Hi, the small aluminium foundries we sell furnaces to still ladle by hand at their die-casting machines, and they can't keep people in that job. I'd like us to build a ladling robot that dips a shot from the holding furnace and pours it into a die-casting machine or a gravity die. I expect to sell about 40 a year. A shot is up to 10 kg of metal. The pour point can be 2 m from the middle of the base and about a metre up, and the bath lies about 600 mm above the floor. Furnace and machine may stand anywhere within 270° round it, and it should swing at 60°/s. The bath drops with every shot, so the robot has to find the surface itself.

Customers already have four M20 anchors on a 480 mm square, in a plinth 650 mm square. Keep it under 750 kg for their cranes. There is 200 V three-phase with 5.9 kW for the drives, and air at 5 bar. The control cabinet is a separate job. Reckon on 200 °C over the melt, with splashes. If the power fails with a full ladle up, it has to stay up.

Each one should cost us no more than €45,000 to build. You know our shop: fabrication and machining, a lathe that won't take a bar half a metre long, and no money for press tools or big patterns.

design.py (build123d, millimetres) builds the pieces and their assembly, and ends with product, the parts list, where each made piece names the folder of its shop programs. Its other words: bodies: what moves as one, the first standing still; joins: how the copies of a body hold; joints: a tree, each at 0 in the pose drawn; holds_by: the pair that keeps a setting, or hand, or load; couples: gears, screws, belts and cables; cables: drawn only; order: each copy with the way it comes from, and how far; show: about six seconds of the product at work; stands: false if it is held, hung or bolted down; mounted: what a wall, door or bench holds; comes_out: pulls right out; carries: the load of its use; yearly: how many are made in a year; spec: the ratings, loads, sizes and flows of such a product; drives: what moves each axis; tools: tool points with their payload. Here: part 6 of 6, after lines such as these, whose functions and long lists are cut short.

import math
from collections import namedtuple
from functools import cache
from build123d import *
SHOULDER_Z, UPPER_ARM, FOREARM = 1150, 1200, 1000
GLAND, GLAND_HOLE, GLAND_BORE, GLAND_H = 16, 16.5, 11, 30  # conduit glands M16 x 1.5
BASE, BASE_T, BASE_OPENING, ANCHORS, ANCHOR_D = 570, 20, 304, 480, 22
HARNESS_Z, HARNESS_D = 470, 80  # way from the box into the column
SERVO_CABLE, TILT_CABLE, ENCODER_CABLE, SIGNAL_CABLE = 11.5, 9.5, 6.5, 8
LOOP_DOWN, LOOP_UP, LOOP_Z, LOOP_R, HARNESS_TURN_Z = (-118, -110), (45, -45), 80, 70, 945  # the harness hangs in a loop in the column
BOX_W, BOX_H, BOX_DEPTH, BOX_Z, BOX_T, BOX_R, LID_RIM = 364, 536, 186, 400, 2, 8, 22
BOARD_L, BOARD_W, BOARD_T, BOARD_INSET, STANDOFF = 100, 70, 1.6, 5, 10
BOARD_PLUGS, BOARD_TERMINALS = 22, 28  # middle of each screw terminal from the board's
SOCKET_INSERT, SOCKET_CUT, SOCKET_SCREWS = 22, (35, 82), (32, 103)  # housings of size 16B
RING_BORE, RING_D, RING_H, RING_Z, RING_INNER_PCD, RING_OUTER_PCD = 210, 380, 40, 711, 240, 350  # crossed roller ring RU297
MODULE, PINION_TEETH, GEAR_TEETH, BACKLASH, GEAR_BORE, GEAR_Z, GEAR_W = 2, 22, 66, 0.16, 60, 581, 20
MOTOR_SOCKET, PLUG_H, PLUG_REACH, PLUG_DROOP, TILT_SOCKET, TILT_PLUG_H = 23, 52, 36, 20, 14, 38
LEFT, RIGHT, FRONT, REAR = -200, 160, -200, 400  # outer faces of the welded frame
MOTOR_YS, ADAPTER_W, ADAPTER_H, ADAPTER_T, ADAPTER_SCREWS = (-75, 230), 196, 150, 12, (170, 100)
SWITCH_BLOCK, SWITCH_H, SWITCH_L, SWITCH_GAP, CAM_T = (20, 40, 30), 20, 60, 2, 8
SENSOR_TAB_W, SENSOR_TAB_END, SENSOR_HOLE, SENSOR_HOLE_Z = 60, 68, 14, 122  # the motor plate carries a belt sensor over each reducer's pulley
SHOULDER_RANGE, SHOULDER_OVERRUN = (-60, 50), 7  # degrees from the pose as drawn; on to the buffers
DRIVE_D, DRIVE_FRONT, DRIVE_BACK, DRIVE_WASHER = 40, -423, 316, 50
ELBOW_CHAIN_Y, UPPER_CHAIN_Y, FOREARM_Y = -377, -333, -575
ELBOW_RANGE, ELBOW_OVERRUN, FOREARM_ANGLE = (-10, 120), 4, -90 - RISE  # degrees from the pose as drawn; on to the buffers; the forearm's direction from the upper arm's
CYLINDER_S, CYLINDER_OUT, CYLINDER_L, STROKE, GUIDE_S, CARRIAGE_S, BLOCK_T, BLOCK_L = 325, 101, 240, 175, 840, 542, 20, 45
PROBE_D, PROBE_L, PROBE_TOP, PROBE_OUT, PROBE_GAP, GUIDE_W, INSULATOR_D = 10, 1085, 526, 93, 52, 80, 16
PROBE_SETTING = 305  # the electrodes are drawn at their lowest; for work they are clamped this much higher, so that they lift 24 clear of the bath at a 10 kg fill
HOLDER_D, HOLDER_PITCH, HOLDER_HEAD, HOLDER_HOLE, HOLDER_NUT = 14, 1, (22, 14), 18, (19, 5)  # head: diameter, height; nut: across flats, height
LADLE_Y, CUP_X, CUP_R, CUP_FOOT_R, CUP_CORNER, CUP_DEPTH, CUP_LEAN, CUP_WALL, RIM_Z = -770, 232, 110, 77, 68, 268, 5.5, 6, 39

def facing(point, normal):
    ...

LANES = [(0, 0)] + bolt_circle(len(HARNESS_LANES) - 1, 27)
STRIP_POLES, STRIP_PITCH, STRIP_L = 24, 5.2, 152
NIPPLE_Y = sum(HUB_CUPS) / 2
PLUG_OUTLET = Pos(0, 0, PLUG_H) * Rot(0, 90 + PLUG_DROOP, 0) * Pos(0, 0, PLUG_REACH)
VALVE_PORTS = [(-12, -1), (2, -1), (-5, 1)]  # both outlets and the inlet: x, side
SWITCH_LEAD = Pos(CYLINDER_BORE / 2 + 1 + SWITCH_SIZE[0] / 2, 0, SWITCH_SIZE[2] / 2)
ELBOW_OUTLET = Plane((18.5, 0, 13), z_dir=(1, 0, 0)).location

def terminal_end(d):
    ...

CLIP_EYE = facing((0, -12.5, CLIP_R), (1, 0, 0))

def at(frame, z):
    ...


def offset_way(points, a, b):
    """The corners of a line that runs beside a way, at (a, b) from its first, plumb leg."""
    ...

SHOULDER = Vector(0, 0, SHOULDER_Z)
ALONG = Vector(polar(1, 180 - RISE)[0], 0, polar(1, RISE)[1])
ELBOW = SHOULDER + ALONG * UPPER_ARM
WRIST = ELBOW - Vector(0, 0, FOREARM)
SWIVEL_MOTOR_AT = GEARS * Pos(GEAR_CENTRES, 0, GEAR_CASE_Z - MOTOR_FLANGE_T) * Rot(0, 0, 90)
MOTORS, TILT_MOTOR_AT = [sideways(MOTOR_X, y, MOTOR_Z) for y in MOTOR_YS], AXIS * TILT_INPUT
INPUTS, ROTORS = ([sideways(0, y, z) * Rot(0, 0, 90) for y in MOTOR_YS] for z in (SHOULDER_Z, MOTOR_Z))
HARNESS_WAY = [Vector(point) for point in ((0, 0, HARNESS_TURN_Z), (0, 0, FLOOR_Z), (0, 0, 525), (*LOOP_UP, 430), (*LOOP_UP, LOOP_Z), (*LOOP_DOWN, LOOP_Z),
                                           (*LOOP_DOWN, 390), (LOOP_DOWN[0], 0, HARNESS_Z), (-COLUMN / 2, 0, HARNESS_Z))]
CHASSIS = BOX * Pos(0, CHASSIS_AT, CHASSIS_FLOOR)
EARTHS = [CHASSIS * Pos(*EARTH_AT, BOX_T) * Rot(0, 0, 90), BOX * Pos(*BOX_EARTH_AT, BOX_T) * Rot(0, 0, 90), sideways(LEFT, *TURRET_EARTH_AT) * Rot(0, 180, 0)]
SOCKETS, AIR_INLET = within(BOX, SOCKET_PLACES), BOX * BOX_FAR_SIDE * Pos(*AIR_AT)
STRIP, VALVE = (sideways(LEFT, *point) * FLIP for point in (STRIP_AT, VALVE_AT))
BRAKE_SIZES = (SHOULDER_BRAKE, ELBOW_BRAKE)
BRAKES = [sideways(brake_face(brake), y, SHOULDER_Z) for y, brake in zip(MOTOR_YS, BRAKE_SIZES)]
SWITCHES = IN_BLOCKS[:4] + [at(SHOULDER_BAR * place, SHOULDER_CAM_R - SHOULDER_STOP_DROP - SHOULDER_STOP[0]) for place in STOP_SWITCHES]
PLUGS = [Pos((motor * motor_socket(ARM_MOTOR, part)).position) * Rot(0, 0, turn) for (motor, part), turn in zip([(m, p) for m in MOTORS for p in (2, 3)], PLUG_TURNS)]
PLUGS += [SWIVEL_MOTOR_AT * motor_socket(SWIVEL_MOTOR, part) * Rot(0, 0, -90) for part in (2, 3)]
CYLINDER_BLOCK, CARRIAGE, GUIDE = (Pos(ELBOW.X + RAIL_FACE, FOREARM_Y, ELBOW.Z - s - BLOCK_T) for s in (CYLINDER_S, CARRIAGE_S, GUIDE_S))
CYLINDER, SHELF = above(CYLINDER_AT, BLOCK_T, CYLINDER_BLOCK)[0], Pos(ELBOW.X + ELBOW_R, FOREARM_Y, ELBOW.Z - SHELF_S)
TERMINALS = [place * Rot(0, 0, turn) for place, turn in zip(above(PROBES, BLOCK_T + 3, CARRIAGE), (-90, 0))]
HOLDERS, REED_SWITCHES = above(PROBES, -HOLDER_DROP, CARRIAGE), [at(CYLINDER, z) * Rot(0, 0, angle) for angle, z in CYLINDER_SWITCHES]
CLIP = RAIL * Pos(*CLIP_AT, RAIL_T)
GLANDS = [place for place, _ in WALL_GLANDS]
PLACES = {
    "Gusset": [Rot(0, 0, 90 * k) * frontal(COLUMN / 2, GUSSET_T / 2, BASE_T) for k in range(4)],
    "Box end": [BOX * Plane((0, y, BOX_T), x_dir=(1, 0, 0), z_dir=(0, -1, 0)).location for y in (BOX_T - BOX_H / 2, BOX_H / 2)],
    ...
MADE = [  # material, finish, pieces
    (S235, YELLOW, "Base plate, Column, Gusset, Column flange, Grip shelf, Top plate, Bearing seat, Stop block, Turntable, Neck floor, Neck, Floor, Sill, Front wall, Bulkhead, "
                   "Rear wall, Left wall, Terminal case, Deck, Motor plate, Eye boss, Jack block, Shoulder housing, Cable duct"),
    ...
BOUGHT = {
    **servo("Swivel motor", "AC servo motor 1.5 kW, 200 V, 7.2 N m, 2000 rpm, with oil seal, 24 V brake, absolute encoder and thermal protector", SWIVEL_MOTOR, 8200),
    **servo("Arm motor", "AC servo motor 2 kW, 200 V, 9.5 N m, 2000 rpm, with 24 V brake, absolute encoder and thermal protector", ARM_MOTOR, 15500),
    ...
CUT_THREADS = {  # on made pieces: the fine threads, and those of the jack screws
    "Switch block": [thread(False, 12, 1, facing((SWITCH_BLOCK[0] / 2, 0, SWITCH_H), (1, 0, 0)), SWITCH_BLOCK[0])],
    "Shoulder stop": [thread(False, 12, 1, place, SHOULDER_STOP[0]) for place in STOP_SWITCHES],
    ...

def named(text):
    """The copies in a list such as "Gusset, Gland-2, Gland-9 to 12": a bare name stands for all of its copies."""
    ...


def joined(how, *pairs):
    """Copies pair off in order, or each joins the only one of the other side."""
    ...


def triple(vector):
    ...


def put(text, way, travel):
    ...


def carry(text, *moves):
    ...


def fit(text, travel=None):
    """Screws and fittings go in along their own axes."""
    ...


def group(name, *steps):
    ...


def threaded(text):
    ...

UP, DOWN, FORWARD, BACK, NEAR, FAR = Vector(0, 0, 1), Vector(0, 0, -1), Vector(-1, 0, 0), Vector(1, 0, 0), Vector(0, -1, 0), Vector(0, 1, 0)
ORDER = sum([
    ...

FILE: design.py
    group("tilt tube", put("Tilt tube", UP, 30), fit("Tube bush", 50), put("Tilt reducer key", UP, 20), put("Tube sprocket key", UP, 20)),
    group("elbow drive shaft", put("Elbow drive shaft", UP, 30), put("Elbow reducer key", UP, 20), put("Shaft washer", FAR, 20), fit("End screw-4")),
    group("shoulder stop", put("Shoulder stop", UP, 30), fit("Shoulder buffer", 20)),
    group("shoulder unit", put("Front wall", UP, 30), carry("@shoulder bearing", FAR * 140), fit("Housing screw"),
          put("Shoulder reducer case, Shoulder reducer output, Shoulder reducer input", FAR, 180), fit("Shoulder reducer screw"),
          put("Arm dowel-11 to 14, Frame dowel-3 to 4", FAR, 30), put("Stop lever", FAR, 30), put("Shoulder cam", FAR, 30), fit("Cam screw"),
          carry("@shoulder stop", FAR * 110), fit("Stop screw"), fit("Limit switch-5 to 6, Switch nut-7 to 8", 70),
          put("Tie rod", FAR, 30), put("Tie bar", FAR, 400), carry("@bulkhead", FAR * 140), fit("Tie nut", 30),
          carry("@tilt tube", NEAR * 500), fit("Tilt collar screw"), carry("@elbow drive shaft", FAR * 760), fit("Elbow collar screw")),
    carry("@shoulder unit", UP * 640), put("Frame dowel-1 to 2", NEAR, 50), fit("Sill screw"),
    *[put(f"{axis} brake body, {axis} brake rotor", BACK, 110) for axis in ("Shoulder", "Elbow")], fit("Shoulder brake screw, Elbow brake screw"),
    put("Tilt motor stator, Tilt motor rotor, Tilt motor brake, Tilt motor encoder", FORWARD, 400), fit("Tilt motor screw"), fit("Tilt plug", 20),
    put("Terminal strip", FORWARD, 300), put("Valve body, Valve coil", FORWARD, 300), fit("Strip screw, Valve screw"), put("Earth terminal-3", FORWARD, 300), fit("Earth screw-3"), fit("Gland-1 to 2, Gland nut-1 to 2", 30),
    put("Lower fairing, Upper fairing", NEAR, 250), fit("Fairing screw"), fit("Grease nipple-2", 20), put("Deck", UP, 180), fit("Deck screw"), fit("Deck gland, Sling eye", 40),
    group("motor plate", put("Motor plate", UP, 30), put("Eye boss", FORWARD, 30), put("Jack block", BACK, 30), fit("Jack nut", 20), fit("Jack screw")), carry("@motor plate", BACK * 90), fit("Plate screw"), put("Eye bolt", UP, 50),
    *[group(f"arm motor {k}", put(f"Arm motor stator-{k}, Arm motor rotor-{k}, Arm motor brake-{k}, Arm motor encoder-{k}", UP, 30), put(f"Motor adapter-{k}", BACK, 70),
            fit(f"Arm motor screw-{4 * k - 3} to {4 * k}"), fit(f"Motor plug-{2 * k - 1} to {2 * k}", 30)) + carry(f"@arm motor {k}", FORWARD * 70, UP * 200) for k in (1, 2)],
    fit("Adapter washer", 30), fit("Adapter screw"), put("Jack bar", BACK, 30), fit("Jack bar screw"), put("Motor pulley, Reducer pulley", BACK, 70), fit("Pulley set screw"),
    *[carry(f"@belt sensor {k}", BACK * 70) for k in (1, 2)], fit("Switch block screw-9 to 12"),
    threaded("Belt"),  # slipped over the pulleys with the motors lowered in their slots, then tensioned by the jack screws
    # Upper arm and elbow
    put("Arm dowel-3 to 6", NEAR, 140), put("Shoulder block", NEAR, 140), fit("Shaft screw"), put("Tube sprocket", NEAR, 110), fit("Tube sprocket screw"),
    fit("Drive sprocket key", 20), put("Drive sprocket", NEAR, 80), fit("Drive sprocket screw"), put("Arm dowel-1 to 2", NEAR, 30),
    group("stop arm", put("Stop arm", UP, 30), fit("End washer-4 to 5, Elbow buffer", 20), *[carry(f"@switch {k}", FAR * 30) for k in (3, 4)], fit("Switch block screw-5 to 8")),
    group("upper arm", put("Elbow hub", UP, 30), put("Elbow bearing cup-1, Elbow bearing cone-1", NEAR, 50), put("Elbow bearing cup-2, Elbow bearing cone-2", FAR, 50), put("Elbow seal", NEAR, 30),
          fit("Grease nipple-1", 20), fit("Flag screw"), put("Stop pin", NEAR, 40), carry("@stop arm", NEAR * 60), put("Elbow shaft", NEAR, 200), put("Arm dowel-7 to 8", NEAR, 30),
          put("Elbow key", UP, 30), put("Arm dowel-9 to 10", FAR, 30), put("Upper arm", FAR, 100), fit("Hub screw"), put("Elbow sprocket", FAR, 100), put("Slotted nut-2", FAR, 30),
          put("Spindle bearing outer ring-2, Spindle bearing inner ring-2", FAR, 30), put("Tilt spindle", NEAR, 270), *[put(f"Spindle bearing outer ring-{k}, Spindle bearing inner ring-{k}", NEAR, 80) for k in (3, 1)],
          fit("Small key", 20), put("Upper spindle sprocket", FAR, 60), fit("End washer-2", 20), fit("End screw-2")),
    carry("@upper arm", NEAR * 150), fit("Arm bolt"), put("Drive bearing outer ring, Drive bearing inner ring", NEAR, 40), put("Shoulder cap", NEAR, 30), fit("Shoulder cap screw"),
    threaded("Elbow chain, Upper tilt chain"),
    group("heel cover", put("Heel cover", UP, 30), fit("Gland-3 to 4, Gland nut-3 to 4", 30)), carry("@heel cover", -ALONG * 480), fit("Heel cover screw"),
    group("counterweight", put("Counterweight", UP, 30), put("Counterweight pad", NEAR, 30)), carry("@counterweight", -ALONG * 150), fit("Tail washer", 20), fit("Tail bolt"),
    # Forearm and wrist
    group("forearm", put("Forearm tube", UP, 30), put("Elbow head", UP, 30), put("Tongue", DOWN, 80), put("Buffer cradle", FAR, 30)), carry("@forearm", NEAR * 80), fit("Head screw"),
    put("Lower spindle sprocket", NEAR, 90), fit("End washer-1", 40), fit("End screw-1"), put("Wrist housing", NEAR, 80), fit("Wrist washer", 20), fit("Wrist bolt"),
    group("ladle shaft", put("Wrist shield", UP, 30), put("Packing", FAR, 20), put("Ladle shaft", NEAR, 90), put("Wrist bearing outer ring-1, Wrist bearing inner ring-1", FAR, 70), fit("Ladle key", 20)),
    carry("@ladle shaft", NEAR * 80), fit("Shield screw"), put("Ladle sprocket", FAR, 70), put("Wrist bearing outer ring-2, Wrist bearing inner ring-2", FAR, 40), fit("End washer-3", 20), fit("End screw-3"),
    threaded("Lower tilt chain"), put("Wrist dowel", FAR, 30), put("Wrist cover", FAR, 40), fit("Wrist cover screw"), put("Forearm hatch", FAR, 30), fit("Forearm hatch screw"), put("Elbow cap", NEAR, 30), fit("Elbow cap screw"),
    fit("Heat shield spacer", 20), put("Heat shield", DOWN, 110), fit("Heat shield screw"),
    group("chain cover", put("Chain cover", UP, 30), put("Chain cover end", ALONG, 90), put("Cable duct", NEAR, 110), fit("Gland-5 to 6, Gland nut-5 to 6", 30)), carry("@chain cover", ALONG * 1250), fit("Chain cover screw"),
    group("front cover", put("Upper front cover", UP, 30), fit("Scale nut", 10)), carry("@front cover", NEAR * 30), put("Lower front cover", NEAR, 30), fit("Front cover screw"), put("Angle scale", NEAR, 20), fit("Scale screw"),
    put("Pointer post", NEAR, 20), put("Pointer", NEAR, 20), fit("Pointer screw"),
    # Electrodes: cylinder, carriage and guide are built up on the bench
    put("Electrode rail", BACK, 30), fit("Rail screw"), put("Lead clip", BACK, 30), fit("Clip screw"),
    group("air cylinder", put("Cylinder barrel, Piston rod", UP, 30), put("Cylinder block", DOWN, 260), put("Nose nut", DOWN, 260), put("Rod nut", DOWN, 40), fit("Air elbow", 20),
          put("Cylinder switch", BACK, 20), [{"put": [copy], "in_place": "opened"} for copy in named("Switch band")]),
    group("electrodes", put("Carriage", UP, 30), fit("Insulator", 30), put("Line resistor", DOWN, 20), put("Electrode holder", DOWN, 50), put("Ring terminal", UP, 30),
          put("Electrode nut", UP, 30), put("Grip ring", UP, 30), put("Electrode", UP, 1100), fit("Holder knob", 20), put("Guide bush", DOWN, 800), put("Guide block", DOWN, 800), fit("Guide set screw"), carry("@air cylinder", UP * 50)),
    carry("@electrodes", BACK * 60), fit("Foot screw, Block screw"),
    group("conduit shelf", put("Conduit shelf", UP, 30), fit("Gland-7 to 8, Gland nut-7 to 8", 30)), carry("@conduit shelf", BACK * 50), fit("Shelf screw"),
    # Side box, covers and ladle
    group("side box", put("Side box", UP, 30), fit("Box nut-1 to 14", 10), put("Box end", FORWARD, 200), fit("Socket", 40), fit("Socket screw"), put("Air union", FAR, 30), put("Gland nut-9", NEAR, 30)),
    carry("@side box", FORWARD * 60), fit("Box screw"), put("Grommet", FORWARD, 210), put("Earth terminal-2", FORWARD, 210), fit("Earth screw-2"),
    group("chassis", put("Chassis", UP, 30), fit("Box nut-15 to 26", 10), put("Standoff", BACK, 20), put("Electrode board", FORWARD, 130), fit("Board screw"),
          put("Earth terminal-1", FORWARD, 130), fit("Earth screw-1"), put("Earth nut", BACK, 20)), carry("@chassis", FORWARD * 170), fit("Chassis screw"),
    put("Box lid", FORWARD, 40), fit("Lid screw"), put("Vent panel", NEAR, 30), fit("Vent screw"), put("Hatch", FAR, 30), fit("Hatch screw"),
    put("Belt cover", BACK, 110), fit("Belt cover screw"), put("Terminal cover", FORWARD, 130), fit("Terminal cover screw"),
    group("ladle bracket", put("Ladle bracket", UP, 30), put("Ladle pin", NEAR, 30)), carry("@ladle bracket", NEAR * 30), fit("Bracket washer", 20), fit("Bracket screw"), put("Ladle", NEAR, 30), fit("Ladle washer", 20), fit("Ladle bolt"),
], [])


def cable(d, finish, corners):
    """A cable along straight runs between corners (body, point, bend radius)."""
    points, through = [Vector(corner[1]) for corner in corners], []
    ways = [(b - a).normalized() for a, b in zip(points, points[1:])]
    stations = [(corners[0][0], points[0], ways[0])]
    for k, corner in enumerate(corners[1:-1]):
        reach = (corner[2] if len(corner) > 2 else 4 * d) * math.tan(math.radians(ways[k].get_angle(ways[k + 1])) / 2)
        stations += [(corner[0], points[k + 1] - ways[k] * reach, ways[k]), (corner[0], points[k + 1] + ways[k + 1] * reach, ways[k + 1])]
    for body, point, way in [*stations, (corners[-1][0], points[-1], ways[-1])]:
        if not through or (point - Vector(through[-1][1])).length > 1:
            through.append([body, [round(v, 1) for v in point], triple(way)])
    return {"d": d, "finish": finish, "through": through}


def on(body, *points, bend=None):
    return [(body, point, bend) if bend else (body, point) for point in points]


def shifted(corners, offset):
    return [(corner[0], Vector(corner[1]) + offset, *corner[2:]) for corner in corners]


def out(place, distance):
    return at(place, distance).position


def pin(socket, k):
    """Where a core leaves the back of a socket, and its first bend."""
    place = SOCKETS[socket] * Pos(9 - 18 * (k % 2), 30 - 20 * (k // 2))
    return on("pedestal", out(place, -SOCKET_INSERT), out(place, -80))


def riser(lane, source):
    """From the side box into the column, down through its grip, round the loop, and up the swivel's tube through the turret's grip."""
    a, b = LANES[lane]
    _, grip, *bends, down, up, knee, entry = offset_way(HARNESS_WAY, a, b)
    return (source + on("pedestal", (Vector(source[-1][1]).X, entry.Y, entry.Z), entry, knee) + on("pedestal", up, down, bend=LOOP_R) + on("pedestal", *bends[::-1], bend=LOOP_R)
            + on("turret", grip, (a, b, HARNESS_TURN_Z + a)))


def beside(way, x):
    """The point of the left compartment at x that the riser runs to."""
    return x, way[-1][1][1], way[-1][1][2]


def pole(k, side):
    """Into the terminal strip, from above (-1) or below (1)."""
    place = STRIP * Pos(STRIP_PITCH * (k - (STRIP_POLES - 1) / 2), 0, 10)
    return on("turret", (place * Pos(0, side * 60, 70)).position, (place * Pos(0, side * 60)).position, (place * Pos(0, side * 13)).position)


def to_strip(way, k, side=1, x=-290):
    return way + on("turret", beside(way, x)) + pole(k, side)


def motor_conduit(k):
    """From a deck gland to a motor plug."""
    gland, outlet = PLACES["Deck gland"][k], PLUGS[k] * PLUG_OUTLET
    arch = [[(-262, -112, 1535)], [], [(-235, 45, 1605)], [(-262, 85, 1610)]][k]
    return on("turret", out(gland, GLAND_H), out(gland, 130), *arch, out(outlet, (70, 30, 22, 22)[k]), out(outlet, 0), bend=55)


def to_arm_motor(way, k):
    gland = PLACES["Deck gland"][k]
    return way + on("turret", beside(way, gland.position.X), out(gland, -150)) + motor_conduit(k)[1:]


def to_tilt_motor(way, k):
    plug = PLACES["Tilt plug"][k]
    x, bend = plug.position.X, out(plug, TILT_PLUG_H + 45)
    return way + on("turret", beside(way, x), (x, 40, bend.Z), bend, out(plug, TILT_PLUG_H), bend=35)


def to_swivel_motor(source, k):
    outlet, y, z = PLUGS[4 + k] * PLUG_OUTLET, 25, HARNESS_Z + 9 - 18 * k
    return source + on("pedestal", (Vector(source[-1][1]).X, y, z), (-122, y, z), out(outlet, 85), out(outlet, 0), bend=36)


def valve_port(k, distance):
    x, side = VALVE_PORTS[k]
    return (VALVE * Pos(x, side * (27.5 + distance), 9)).position


def shoulder_loop(case, heel, dx):
    """The conduit that hangs from the terminal case and rises to the arm's heel, outside the circle that the side box takes."""
    return (on("turret", out(case, GLAND_H), out(case, 160), (-415 - dx / 3, -135 - dx / 4, 375 - dx / 2), (-375 + dx, -305, 368 - dx / 2), bend=60)
            + on("turret", (-150 + dx, -410, 640), (-62 + dx, -402, 790), bend=150) + on("upper arm", out(heel, 70), out(heel, GLAND_H), bend=60))


def elbow_loop(cover, shelf, dy):
    """The conduit that arches over the elbow."""
    return (on("upper arm", out(cover, GLAND_H), out(cover, 225 - dy / 4), bend=55) + on("upper arm", (-975, -322 + dy / 2, 2225 - dy / 4), (-690, -440 + 0.6 * dy, 2245 - dy / 4), bend=90)
            + on("forearm", out(shelf, 118), out(shelf, GLAND_H), bend=110))


def along_arm(case, heel, cover, shelf, inset, dx, dy):
    """From the terminal case through both loops and the chain cover to the forearm's shelf."""
    return (on("turret", out(case, -70), bend=20) + shoulder_loop(case, heel, dx)[1:-1] + on("upper arm", out(heel, -inset), out(cover, -inset), bend=12)
            + elbow_loop(cover, shelf, dy)[1:-1])


def over_chassis(source, end):
    """From the back of a socket round the chassis's upper edge."""
    return source + on("pedestal", *[(Vector(point).X, Vector(point).Y, BOX_Z - 30) for point in (source[-1][1], end[0][1])]) + end


def from_brake(k):
    """Down from a safety brake, and under the tie bars and the bulkhead."""
    lead, z = BRAKES[k] * facing((0, -BRAKE_SIZES[k][1] / 2, BRAKE_SIZES[k][2] - 24), (0, -1, 0)), SHOULDER_Z - 190
    return on("turret", out(lead, 0), (lead.position.X, MOTOR_YS[k], z), (60, (-60, 130)[k], z))


def from_belt_sensor(k):
    """Through the motor plate, and over the shoulder's reducer or round the bulkhead."""
    sensor, y, z = PLACES["Belt sensor"][k], MOTOR_YS[k], SHOULDER_Z + SENSOR_HOLE_Z
    inside = ([(65, y, z), (0, y, z + 20), (-65, y, z)], [(140, y, z), (140, 135, z)])[k]
    return on("turret", out(sensor, SWITCH_L), (sensor.position.X, y, z), *inside)


def from_elbow_switch(switch):
    """From the shelf's rear gland behind the forearm to one of the elbow's switches."""
    return on("forearm", (ELBOW.X + 104, -526, ELBOW.Z - 130), (ELBOW.X + 88, -512, ELBOW.Z - 180), out(switch, SWITCH_L + 50), out(switch, SWITCH_L))


def board_terminal(x):
    place = at(CHASSIS, STANDOFF + BOARD_T) * Pos(x, BOARD_TERMINALS, 5)
    return on("pedestal", (place * Pos(0, 4)).position, (place * Pos(0, 70)).position)


LEAD_GLANDS, HOSE_GLANDS = [GLANDS[k] for k in (0, 3, 4, 6)], [GLANDS[k] for k in (1, 2, 5, 7)]
LEAD_WAY, HOSE_WAY = along_arm(*LEAD_GLANDS, 20, 0, 0), along_arm(*HOSE_GLANDS, 24.5, 22, 44)
LEAD_DROP = (on("forearm", out(LEAD_GLANDS[3], -22), (ELBOW.X + 108, -620, ELBOW.Z - 135), out(CLIP * CLIP_EYE, -50), out(CLIP * CLIP_EYE, 40), bend=30)
             + on("electrodes", (CARRIAGE * Pos(42, -122, 105)).position, bend=70))
TERMINAL_ENDS = [terminal * terminal_end(HOLDER_D) for terminal in TERMINALS]
EARTH_ENDS = [place * terminal_end(5) for place in EARTHS]
AIR_PORTS = [place * ELBOW_OUTLET for place in PLACES["Air elbow"]]
HOSE_ENDS = [on("forearm", out(HOSE_GLANDS[3], -22), (AIR_PORTS[0].position.X - 8, -547, ELBOW.Z - 150), out(AIR_PORTS[0], 50), out(AIR_PORTS[0], 0), bend=20),
             on("forearm", out(HOSE_GLANDS[3], -22), (AIR_PORTS[1].position.X - 14, -540, out(AIR_PORTS[1], 40).Z), out(AIR_PORTS[1], 40), out(AIR_PORTS[1], 0), bend=14)]
SWITCH_ENDS = [on("forearm", out(gland, -22) + FORWARD * 3.8, out(switch * SWITCH_LEAD, 12), out(switch * SWITCH_LEAD, 0)) for gland, switch in zip((LEAD_GLANDS[3], HOSE_GLANDS[3]), PLACES["Cylinder switch"])]
POWER, TILT_POWER, ENCODER = (SERVO_CABLE, "orange rubber"), (TILT_CABLE, "orange rubber"), (ENCODER_CABLE, "violet rubber")
SIGNAL, SENSOR, THIN_SENSOR, REED, EARTH = (SIGNAL_CABLE, "grey rubber"), (4, "black rubber"), (3, "black rubber"), (2.5, "black rubber"), (4, "green and yellow plastic")
CONDUIT, LEAD, HOSE = (18, "black rubber"), (3.5, "white rubber"), (4, "white plastic")  # the leads are glass-sleeved nickel, the hoses PTFE

# Supply, all from the controller's cabinet through the two sockets on the side box; the cabinet holds the isolator, a breaker for each amplifier and a 2 A fuse for control.
#   Four servo amplifiers, 3 x 200 V, rated 9 A (swivel), 11 A (shoulder, elbow) and 2.8 A (tilt). Their current limits are set to the reducers' peak torques: 12.8, 26.5, 9.4 and 6.7 A,
#     which keeps the elbow's chain under a third of its breaking load. Each has a torsion-rated cable (180 degrees a metre) of 4 x 1.5 mm2 with earth, 4 x 0.75 for the tilt,
#     and 2 x 0.5 mm2 for its 24 V 0.9 A brake, from socket 1; two pins of 16 A share each phase of the three large motors.
#   5 V 0.2 A from each amplifier to its absolute encoder, with the data pair, in a screened cable from socket 2. After work on a belt or chain, swivel and shoulder are zeroed
#     on their switches, the elbow by a pin through head, shaft and hub, and the tilt by a pin through bracket and shield. In jogging and zeroing the elbow's motor follows the shoulder's.
#   24 V 2 A for control, from socket 2: the signal cable of 18 cores feeds the terminal strip, and from there six limit switches (swivel and shoulder: inputs 1 to 4; elbow: 8 and 9),
#     the cylinder's two switches (input 6: electrodes down; 7: up), the two belt sensors (counters 1 and 2) and the valve's coil (output 1, 0.13 A).
#     The strip's poles, from 0: 24 V on 0 to 2 and 0 V on 3 to 5, each bridged, with two wires to a clamp; limit switches on 6 to 10 and 14; the cylinder's on 11 and 12; valve on 13;
#     electrodes on 15 and 16; safety brakes on 17 to 20; belt sensors on 21 and 22; one is spare.
#     The electrode board, fused at 0.2 A, holds input 5 on only while it sees the 2k2 resistor across the two rods: metal between them, earthed or not, a broken lead,
#     a loose terminal or a loss of supply drops it. The arm seeks the bath only with inputs 5 and 6 on, and no deeper than a taught limit. It dips only once input 7 is on;
#     the lifted tips then stand 53 below the wrist's heat shield, and stop a dip that goes too deep.
#   24 V for the safety brakes, 1.25 A and 1.04 A, each from a fused brake output with a varistor, on cores of its own in the signal cable. These brakes sit on the reducers' input shafts, so they hold
#     the arm with a belt off. When a belt sensor's count and its motor's encoder part by two teeth, the controller drops all brakes at once and asks for a new zero.
#   The cabinet's two-channel stop circuit makes a category 1 stop: the axes ramp down in 1 s, gently enough for a full ladle, and then a timed safety relay opens the
#     amplifiers' supply contactors and drops all six brakes. Any limit switch, 2 degrees past its range, stops all axes at their current limits.
#   Earth runs from socket 1 in three wires of 2.5 mm2, each to its own screw on bare metal: chassis; box and column; turret.
#   Air at 5 bar: union on the side box, 6 mm hose to the valve, two 4 mm hoses to the cylinder, which the hoses' bore slows. With the coil off, the electrodes lift.
#   A cable of several cores is drawn to one pin or pole
CABLES = [
    cable(*POWER, to_swivel_motor(pin(0, 0), 0)), cable(*ENCODER, to_swivel_motor(pin(1, 0), 1)),
    cable(*POWER, to_arm_motor(riser(8, pin(0, 2)), 0)), cable(*ENCODER, to_arm_motor(riser(6, pin(1, 2)), 1)),
    cable(*POWER, to_arm_motor(riser(0, pin(0, 4)), 2)), cable(*ENCODER, to_arm_motor(riser(5, pin(1, 4)), 3)),
    cable(*TILT_POWER, to_tilt_motor(riser(3, pin(0, 6)), 0)), cable(*ENCODER, to_tilt_motor(riser(4, pin(1, 6)), 1)),
    cable(*EARTH, over_chassis(pin(0, 7), on("pedestal", out(EARTH_ENDS[0], 0)))),
    cable(*EARTH, pin(0, 5) + on("pedestal", out(EARTH_ENDS[1], 30) + FORWARD * 50, out(EARTH_ENDS[1], 30), out(EARTH_ENDS[1], 0))),
    cable(*EARTH, (way := riser(7, pin(0, 3))) + on("turret", beside(way, -250), out(EARTH_ENDS[2], 50), out(EARTH_ENDS[2], 0))),
    cable(*SIGNAL, to_strip(riser(2, pin(1, 3)), 0, x=-310)),
    cable(*SENSOR, over_chassis(pin(1, 7), board_terminal(-BOARD_PLUGS)[:1])),
    cable(*SENSOR, to_strip(riser(9, board_terminal(BOARD_PLUGS) + on("pedestal", (-300, -60, 400))), 15, x=-400)),
    *[cable(*SENSOR, to_strip(on("turret", out(switch, SWITCH_L), out(switch, 95), out(switch, 95) + UP * 30, out(switch, 30) + UP * 30, triple(out(switch, 30) + UP * 100), bend=14), 7 + k, x=-270 - 10 * k))
      for k, switch in enumerate(SWITCHES[:2])],
    *[cable(*SENSOR, to_strip(on("turret", out(switch, SWITCH_L), triple(out(switch, 110 + 6 * k))), 9 + k, x=-320 - 10 * k)) for k, switch in enumerate(SWITCHES[4:])],
    *[cable(*SENSOR, to_strip(from_brake(k), 17 + 2 * k, x=-340 - 10 * k)) for k in (0, 1)],
    *[cable(*SENSOR, to_strip(from_belt_sensor(k), 21 + k, -1, -250 - 10 * k)) for k in (0, 1)],
    *[cable(*THIN_SENSOR, pole(number, -1)[::-1] + shifted(HOSE_WAY + HOSE_ENDS[0][:1], BACK * 2.9 + FAR * shift) + from_elbow_switch(switch))
      for number, shift, switch in zip((6, 14), (-1.5, 1.5), SWITCHES[2:4])],
    cable(*SENSOR, on("turret", (VALVE * Pos(43, -16, 11)).position, (VALVE * Pos(43, -60, 11)).position) + pole(13, 1)[1:]),
    cable(6, "blue plastic", (way := riser(1, on("pedestal", out(AIR_INLET, -18), out(AIR_INLET, -80)))) + on("turret", beside(way, -240), valve_port(2, 60), valve_port(2, 0))),
    *[cable(*HOSE, on("turret", valve_port(k, 0), valve_port(k, 40 + 15 * k)) + shifted(HOSE_WAY + HOSE_ENDS[k][:1], FAR * shift) + HOSE_ENDS[k][1:]) for k, shift in enumerate((-2.1, 2.1))],
    cable(*LEAD, pole(15, -1)[::-1] + shifted(LEAD_WAY + LEAD_DROP, NEAR * 2) + on("electrodes", out(TERMINAL_ENDS[0], 35), out(TERMINAL_ENDS[0], 0), bend=30)),
    cable(*LEAD, pole(16, -1)[::-1] + shifted(LEAD_WAY + LEAD_DROP, FAR * 2)
          + on("electrodes", out(TERMINAL_ENDS[0], 35) + BACK * 20 + FAR * 2, out(TERMINAL_ENDS[1], 38) + NEAR * 40, out(TERMINAL_ENDS[1], 38), out(TERMINAL_ENDS[1], 0), bend=18)),
    *[cable(*REED, pole(11 + k, -1)[::-1] + shifted(way, FORWARD * 3.8) + SWITCH_ENDS[k]) for k, way in enumerate((LEAD_WAY, HOSE_WAY))],
    *[cable(*CONDUIT, motor_conduit(k)) for k in range(4)],
    cable(*CONDUIT, shoulder_loop(*LEAD_GLANDS[:2], 0)), cable(*CONDUIT, shoulder_loop(*HOSE_GLANDS[:2], 22)),
    cable(*CONDUIT, elbow_loop(*LEAD_GLANDS[2:], 0)), cable(*CONDUIT, elbow_loop(*HOSE_GLANDS[2:], 44)),
]


def made(name, material, finish):
    return {"folder": name.lower().replace(" ", "_"), "material": material, "finish": finish, **({"threads": CUT_THREADS[name]} if name in CUT_THREADS else {})}


def hinge(name, on, moves, point, axis, limits=None):
    return {"name": name, "type": "hinge", "on": on, "moves": moves, "at": triple(point), "axis": triple(axis), **({"range": limits} if limits else {})}


def drive(joint, motor, number, rated, peak, speed, **more):
    return {"joint": joint, "by": [f"{motor} stator-{number}", f"{motor} rotor-{number}"], "rated": rated, "peak": peak, "speed": speed, "brake": True, **more}


def reduced(follows, joint, piece, ratio):
    return {"follows": follows, "drive": joint, "ratio": ratio, "between": [f"{piece} input-1", f"{piece} output-1"], "unit": True}


def pose(seconds, shoulder, elbow, **others):
    plumb = {f"pointer {k}": -shoulder - elbow * (k > 1) for k in (1, 2, 3)}
    return {"move": {"shoulder": shoulder, "elbow": elbow, **others, **plumb}, "seconds": seconds}


product = {
    "name": "Die-casting ladle robot",
    "yearly": 40,
    "pieces": {**{name: made(name, material, finish) for material, finish, names in MADE for name in names.split(", ")}, **BOUGHT},
    "bodies": {body: named(text) for body, text in {
        "pedestal": "Base plate",
        "swivel rotor": "Swivel motor rotor, Swivel pinion, Pinion set screw",
        "swivel input": "Swivel reducer input, Swivel gear, Slotted nut-1",
        "turret": "Turntable, Neck floor, Neck, Floor, Front wall, Bulkhead, Rear wall, Left wall, Terminal case, Swivel reducer output, Swivel bearing inner ring, Table screw, Output screw, "
                  "Output shim, Neck screw, Grip bridge, Bridge screw, Cable grip-2, Sill, Sill screw, Tie bar, Tie rod, Tie nut, Frame dowel, Shoulder stop, Shoulder buffer, Stop screw, "
                  "Sling eye, Jack bar, Jack bar screw, Jack block, Jack screw, Jack nut, Tilt plug, Grease nipple-2, Shoulder brake body, Shoulder brake screw, Elbow brake body, Elbow brake screw, Belt sensor, "
                  "Switch block-1 to 2, Switch block-5 to 6, Limit switch-1 to 2, Limit switch-5 to 6, Switch nut-1 to 2, Switch nut-5 to 8, Switch block screw-1 to 4, Switch block screw-9 to 12, "
                  "Stop dog, Case nut, Earth terminal-3, Earth screw-3, Terminal strip, Strip screw, Valve body, Valve coil, Valve screw, Deck, Deck screw, Motor plate, Plate screw, "
                  "Eye boss, Eye bolt, Motor adapter, Adapter washer, Adapter screw, Arm motor stator, Arm motor brake, Arm motor encoder, Arm motor screw, Motor plug-1 to 4, Belt, "
                  "Gland-1 to 2, Gland nut-1 to 2, Deck gland, Belt cover, Belt cover screw, Terminal cover, Terminal cover screw, "
                  "Lower fairing, Upper fairing, Fairing screw, Hatch, Hatch screw, Shoulder housing, Housing screw, Shoulder bearing cup, Shoulder seal, "
                  "Shoulder reducer case, Shoulder reducer screw, Tilt reducer case, Tilt reducer screw, Tilt motor stator, Tilt motor brake, Tilt motor encoder, Tilt motor screw, "
                  "Elbow reducer case, Elbow reducer screw",
        "shoulder rotor": "Arm motor rotor-1, Motor pulley-1, Pulley set screw-1 to 2",
        "elbow rotor": "Arm motor rotor-2, Motor pulley-2, Pulley set screw-3 to 4",
        "shoulder input": "Shoulder reducer input, Reducer pulley-1, Pulley set screw-5 to 6, Shoulder brake rotor",
        "elbow input": "Elbow reducer input, Reducer pulley-2, Pulley set screw-7 to 8, Elbow brake rotor",
        "tilt rotor": "Tilt motor rotor, Tilt reducer input",
        "upper arm": "Upper arm, Shoulder block, Counterweight, Counterweight pad, Tail bolt, Tail washer, Arm bolt, Arm dowel-1 to 6, Shaft screw, Shoulder shaft, Shoulder bearing cone, Shoulder nut, Shoulder key, Shoulder reducer output, "
                     "Stop lever, Shoulder cam, Cam screw, Drive bearing outer ring, Shoulder cap, Shoulder cap screw, Lower front cover, Upper front cover, Front cover screw, Angle scale-1, Scale screw-1 to 2, Scale nut, "
                     "Heel cover, Heel cover screw, Chain cover, Chain cover end, Chain cover screw, Gland-3 to 6, Gland nut-3 to 6, Elbow chain, Upper tilt chain, "
                     "Elbow hub, Hub screw, Arm dowel-9 to 14, Stop pin, Flag screw, Grease nipple-1, Elbow bearing cup, Elbow seal, Grease shield, Cable duct, Pointer post-1, Pointer screw-1",
        "elbow drive": "Elbow drive shaft, Elbow reducer output, Elbow reducer key, Elbow collar screw, Drive sprocket, Drive sprocket key, Drive sprocket screw, Drive bearing inner ring, Shaft washer, End screw-4",
        "tilt tube": "Tilt tube, Tube bush, Tilt reducer output, Tilt reducer key, Tilt collar screw, Tube sprocket, Tube sprocket key, Tube sprocket screw",
        "forearm": "Elbow head, Forearm tube, Tongue, Elbow shaft, Elbow bearing cone, Elbow key, Elbow sprocket, Slotted nut-2, Spindle bearing outer ring, Head screw, Arm dowel-7 to 8, Elbow cap, Elbow cap screw, "
                   "Forearm hatch, Forearm hatch screw, Angle scale-2 to 3, Scale screw-3 to 6, Lower tilt chain, Wrist housing, Wrist bolt, Wrist cover, Wrist cover screw, Wrist shield, Shield screw, Packing, "
                   "Wrist bearing outer ring, Electrode rail, Rail screw, Lead clip, Clip screw, Cylinder block, Foot screw, Guide block, Block screw, Guide bush, Guide set screw, Cylinder barrel, Air elbow, "
                   "Conduit shelf, Shelf screw, Gland-7 to 8, Gland nut-7 to 8, Wrist dowel, Wrist washer, Nose nut, Cylinder switch, Switch band, Pointer post-2 to 3, Pointer screw-2 to 3, "
                   "Stop arm, Elbow buffer, End washer-4 to 5, Buffer cradle, Switch block-3 to 4, Limit switch-3 to 4, Switch nut-3 to 4, Switch block screw-5 to 8, "
                   "Heat shield, Heat shield spacer, Heat shield screw",
        "spindle": "Tilt spindle, Spindle bearing inner ring, Small key, Upper spindle sprocket, Lower spindle sprocket, End washer-1 to 2, End screw-1 to 2",
        "ladle": "Ladle, Ladle bracket, Ladle bolt, Ladle washer, Bracket screw, Bracket washer, Ladle shaft, Wrist bearing inner ring, Ladle key, Ladle pin, Ladle sprocket, End washer-3, End screw-3",
        "electrodes": "Carriage, Piston rod, Rod nut, Insulator, Ring terminal, Line resistor, Electrode holder, Holder knob, Grip ring, Electrode nut",
        **{f"electrode {k}": f"Electrode-{k}" for k in (1, 2)},
        **{f"pointer {k}": f"Pointer-{k}" for k in (1, 2, 3)},
    }.items()},
    "joins": joined("weld", ("Column, Gusset", "Base plate"), ("Gusset, Column flange, Grip shelf", "Column"), ("Bearing seat, Stop block", "Top plate"), ("Box end", "Side box"),
                    ("Neck floor, Stop dog", "Neck"), ("Neck, Sill, Rear wall, Left wall, Terminal case", "Floor"), ("Sill, Rear wall, Terminal case", "Left wall"), ("Rear wall", "Terminal case"),
                    ("Eye boss, Jack block", "Motor plate"), ("Counterweight pad", "Counterweight"), ("Chain cover end, Cable duct", "Chain cover"), ("Elbow head, Tongue, Buffer cradle", "Forearm tube"))
    + joined("clamp", ("Switch band", "Cylinder barrel"), ("Switch band", "Cylinder switch"))
    + joined("glue", ("Cable tube", "Motor flange")) + joined("snap", ("Tube liner", "Cable tube"))
    + joined("press", ("Cable grip-1", "Grip shelf"), ("Cable grip-2", "Grip bridge"),
             ("Standoff, Box nut-15 to 26", "Chassis"), ("Box nut-1 to 14", "Side box"), ("Case nut", "Terminal case"), ("Scale nut", "Upper front cover"),
             ("Gear case dowel", "Gear case"), ("Arm dowel-1 to 2", "Shoulder block"), ("Arm dowel-3 to 6", "Shoulder shaft"), ("Arm dowel-7 to 8", "Elbow shaft"), ("V-ring", "Swivel bearing outer ring"),
             ("Arm dowel-9 to 10, Stop pin", "Elbow hub"), ("Arm dowel-11 to 14", "Shoulder reducer output"), ("Frame dowel-1 to 2", "Sill"), ("Frame dowel-3 to 4", "Shoulder reducer case"),
             ("Drive bearing inner ring", "Elbow drive shaft"),  # a push fit on the h6 bar
             ("Shoulder bearing cup, Shoulder seal", "Shoulder housing"), ("Shoulder bearing cone", "Shoulder shaft"), ("Tube bush", "Tilt tube"),
             ("Elbow bearing cup, Elbow seal", "Elbow hub"), ("Elbow bearing cone, Spindle bearing outer ring", "Elbow shaft"), ("Spindle bearing inner ring", "Tilt spindle"),
             ("Wrist bearing inner ring", "Ladle shaft"), ("Wrist bearing outer ring-1, Wrist dowel", "Wrist housing"), ("Ladle pin", "Ladle bracket")),
    "joints": [  # beyond their ranges swivel, shoulder and elbow meet a switch and then a buffer; the tilt may turn right round unharmed, and ends at the controller's limits
        hinge("swivel", "pedestal", "turret", (0, 0, RING_Z), UP, [-150, 150]),
        hinge("shoulder", "turret", "upper arm", SHOULDER, FAR, list(SHOULDER_RANGE)),
        hinge("elbow", "upper arm", "forearm", ELBOW + FAR * NIPPLE_Y, FAR, list(ELBOW_RANGE)),
        hinge("tilt", "forearm", "ladle", WRIST + FAR * FOREARM_Y, NEAR, [-45, 180]),  # the cup drains at 78 degrees to the floor, so with the forearm up to 102 from plumb
        {"name": "electrodes", "type": "slide", "on": "forearm", "moves": "electrodes", "at": triple(CYLINDER.position), "axis": triple(UP), "range": [0, STROKE]},
        *[{"name": f"electrode {k}", "type": "slide", "on": "electrodes", "moves": f"electrode {k}", "at": triple(place.position), "axis": triple(UP),
           "range": [0, PROBE_L], "comes_out": True, "holds_by": [f"Holder knob-{k}", f"Electrode-{k}"]} for k, place in enumerate(HOLDERS, 1)],
        *[{**hinge(f"pointer {k}", "forearm" if k > 1 else "upper arm", f"pointer {k}", place.position, FAR), "holds_by": "load"} for k, place in enumerate(PLACES["Pointer"], 1)],
        hinge("swivel input", "pedestal", "swivel input", (0, 0, GEAR_Z), UP),
        hinge("swivel rotor", "pedestal", "swivel rotor", SWIVEL_MOTOR_AT.position, UP),
        hinge("shoulder input", "turret", "shoulder input", at(INPUTS[0], RIGHT).position, BACK),
        hinge("shoulder rotor", "turret", "shoulder rotor", MOTORS[0].position, BACK),
        hinge("elbow drive", "upper arm", "elbow drive", SHOULDER + FAR * DRIVE_FRONT, FAR),
        hinge("elbow input", "turret", "elbow input", at(INPUTS[1], RIGHT).position, BACK),
        hinge("elbow rotor", "turret", "elbow rotor", MOTORS[1].position, BACK),
        hinge("spindle", "forearm", "spindle", ELBOW + FAR * NIPPLE_Y, NEAR),
        hinge("tilt tube", "elbow drive", "tilt tube", SHOULDER, NEAR),
        hinge("tilt rotor", "turret", "tilt rotor", TILT_MOTOR_AT.position, BACK),
    ],
    # Chains and belts run, but are drawn standing. The elbow's motor turns with shoulder and elbow together, and the tilt's with all three
    "couples": [
        reduced("swivel input", "swivel", "Swivel reducer", -50),
        {"follows": "swivel rotor", "drive": "swivel input", "ratio": -GEAR_TEETH / PINION_TEETH, "between": ["Swivel pinion-1", "Swivel gear-1"]},
        reduced("shoulder input", "shoulder", "Shoulder reducer", 160),
        {"follows": "shoulder rotor", "drive": "shoulder input", "between": ["Motor pulley-1", "Reducer pulley-1"], "belt": "Belt-1"},
        {"follows": "elbow drive", "drive": "elbow", "between": ["Drive sprocket-1", "Elbow sprocket-1"], "belt": "Elbow chain-1"},
        reduced("elbow input", "elbow drive", "Elbow reducer", 120),
        {"follows": "elbow rotor", "drive": "elbow input", "between": ["Motor pulley-2", "Reducer pulley-2"], "belt": "Belt-2"},
        {"follows": "spindle", "drive": "tilt", "between": ["Lower spindle sprocket-1", "Ladle sprocket-1"], "belt": "Lower tilt chain-1"},
        {"follows": "tilt tube", "drive": "spindle", "between": ["Tube sprocket-1", "Upper spindle sprocket-1"], "belt": "Upper tilt chain-1"},
        reduced("tilt rotor", "tilt tube", "Tilt reducer", 100),
    ],
    "drives": [  # the reducers' ratings, to whose peaks the amplifiers are limited; at rated current and 80 % efficiency the motors could give 860, 1520, 1140 and 104 N m
        drive("swivel", "Swivel motor", 1, 490, 1225, 60),
        drive("shoulder", "Arm motor", 1, 1470, 3670, 45),
        drive("elbow", "Arm motor", 2, 490, 980, 60, **{"with": "shoulder"}),
        drive("tilt", "Tilt motor", 1, 100, 250, 90, **{"with": "elbow"}),
        {"joint": "electrodes", "by": ["Cylinder barrel-1", "Piston rod-1"], "rated": 340, "peak": 340, "speed": 200},
    ],
    "tools": [{"on": "Ladle-1", "at": triple((WRIST.X + CUP_X, LADLE_Y, WRIST.Z - 100)), "payload_kg": 10}],  # tilted back by 34 to 45 degrees the ladle keeps 10 to 8 kg; less is tipped off forward
    "carries": [{"on": ["Ladle-1"], "newtons": 100}],
    "cables": CABLES,
    "order": ORDER,
    "show": [
        {"move": {"electrode 1": PROBE_SETTING, "electrode 2": PROBE_SETTING}, "seconds": 0.5},  # once, by hand: the tips are set 306 below the wrist
        pose(0.6, -12, 12),  # they find the bath, 583 above the floor
        {"move": {"electrodes": STROKE}, "seconds": 0.9},
        pose(0.7, -20.7, 20.7, tilt=-40),  # the wrist is 155 above the bath: the rim is 31 under it, and the tips 24 clear
        pose(0.7, -2, 2, tilt=-34),  # out of the bath, with 10 kg
        pose(1.6, -10, 60, swivel=80, tilt=50),
        {"move": {"tilt": 140}, "seconds": 1.1},  # pour
        pose(1.7, 0, 0, swivel=0, tilt=0, electrodes=0),
    ],
    "stands": False,
    "mounted": ["Base plate-1"],
    "spec": {"grams": 595000, "volts": 200, "watts": 5900, "mates": [["Base plate-1", f"holes {ANCHORS}"]],
             "flows": [{"of": "air", "bar": 5, "in": triple(out(AIR_PORTS[1], -2)), "out": triple(out(CYLINDER, CYLINDER_L / 2)), "bore": 2.5}]},
}
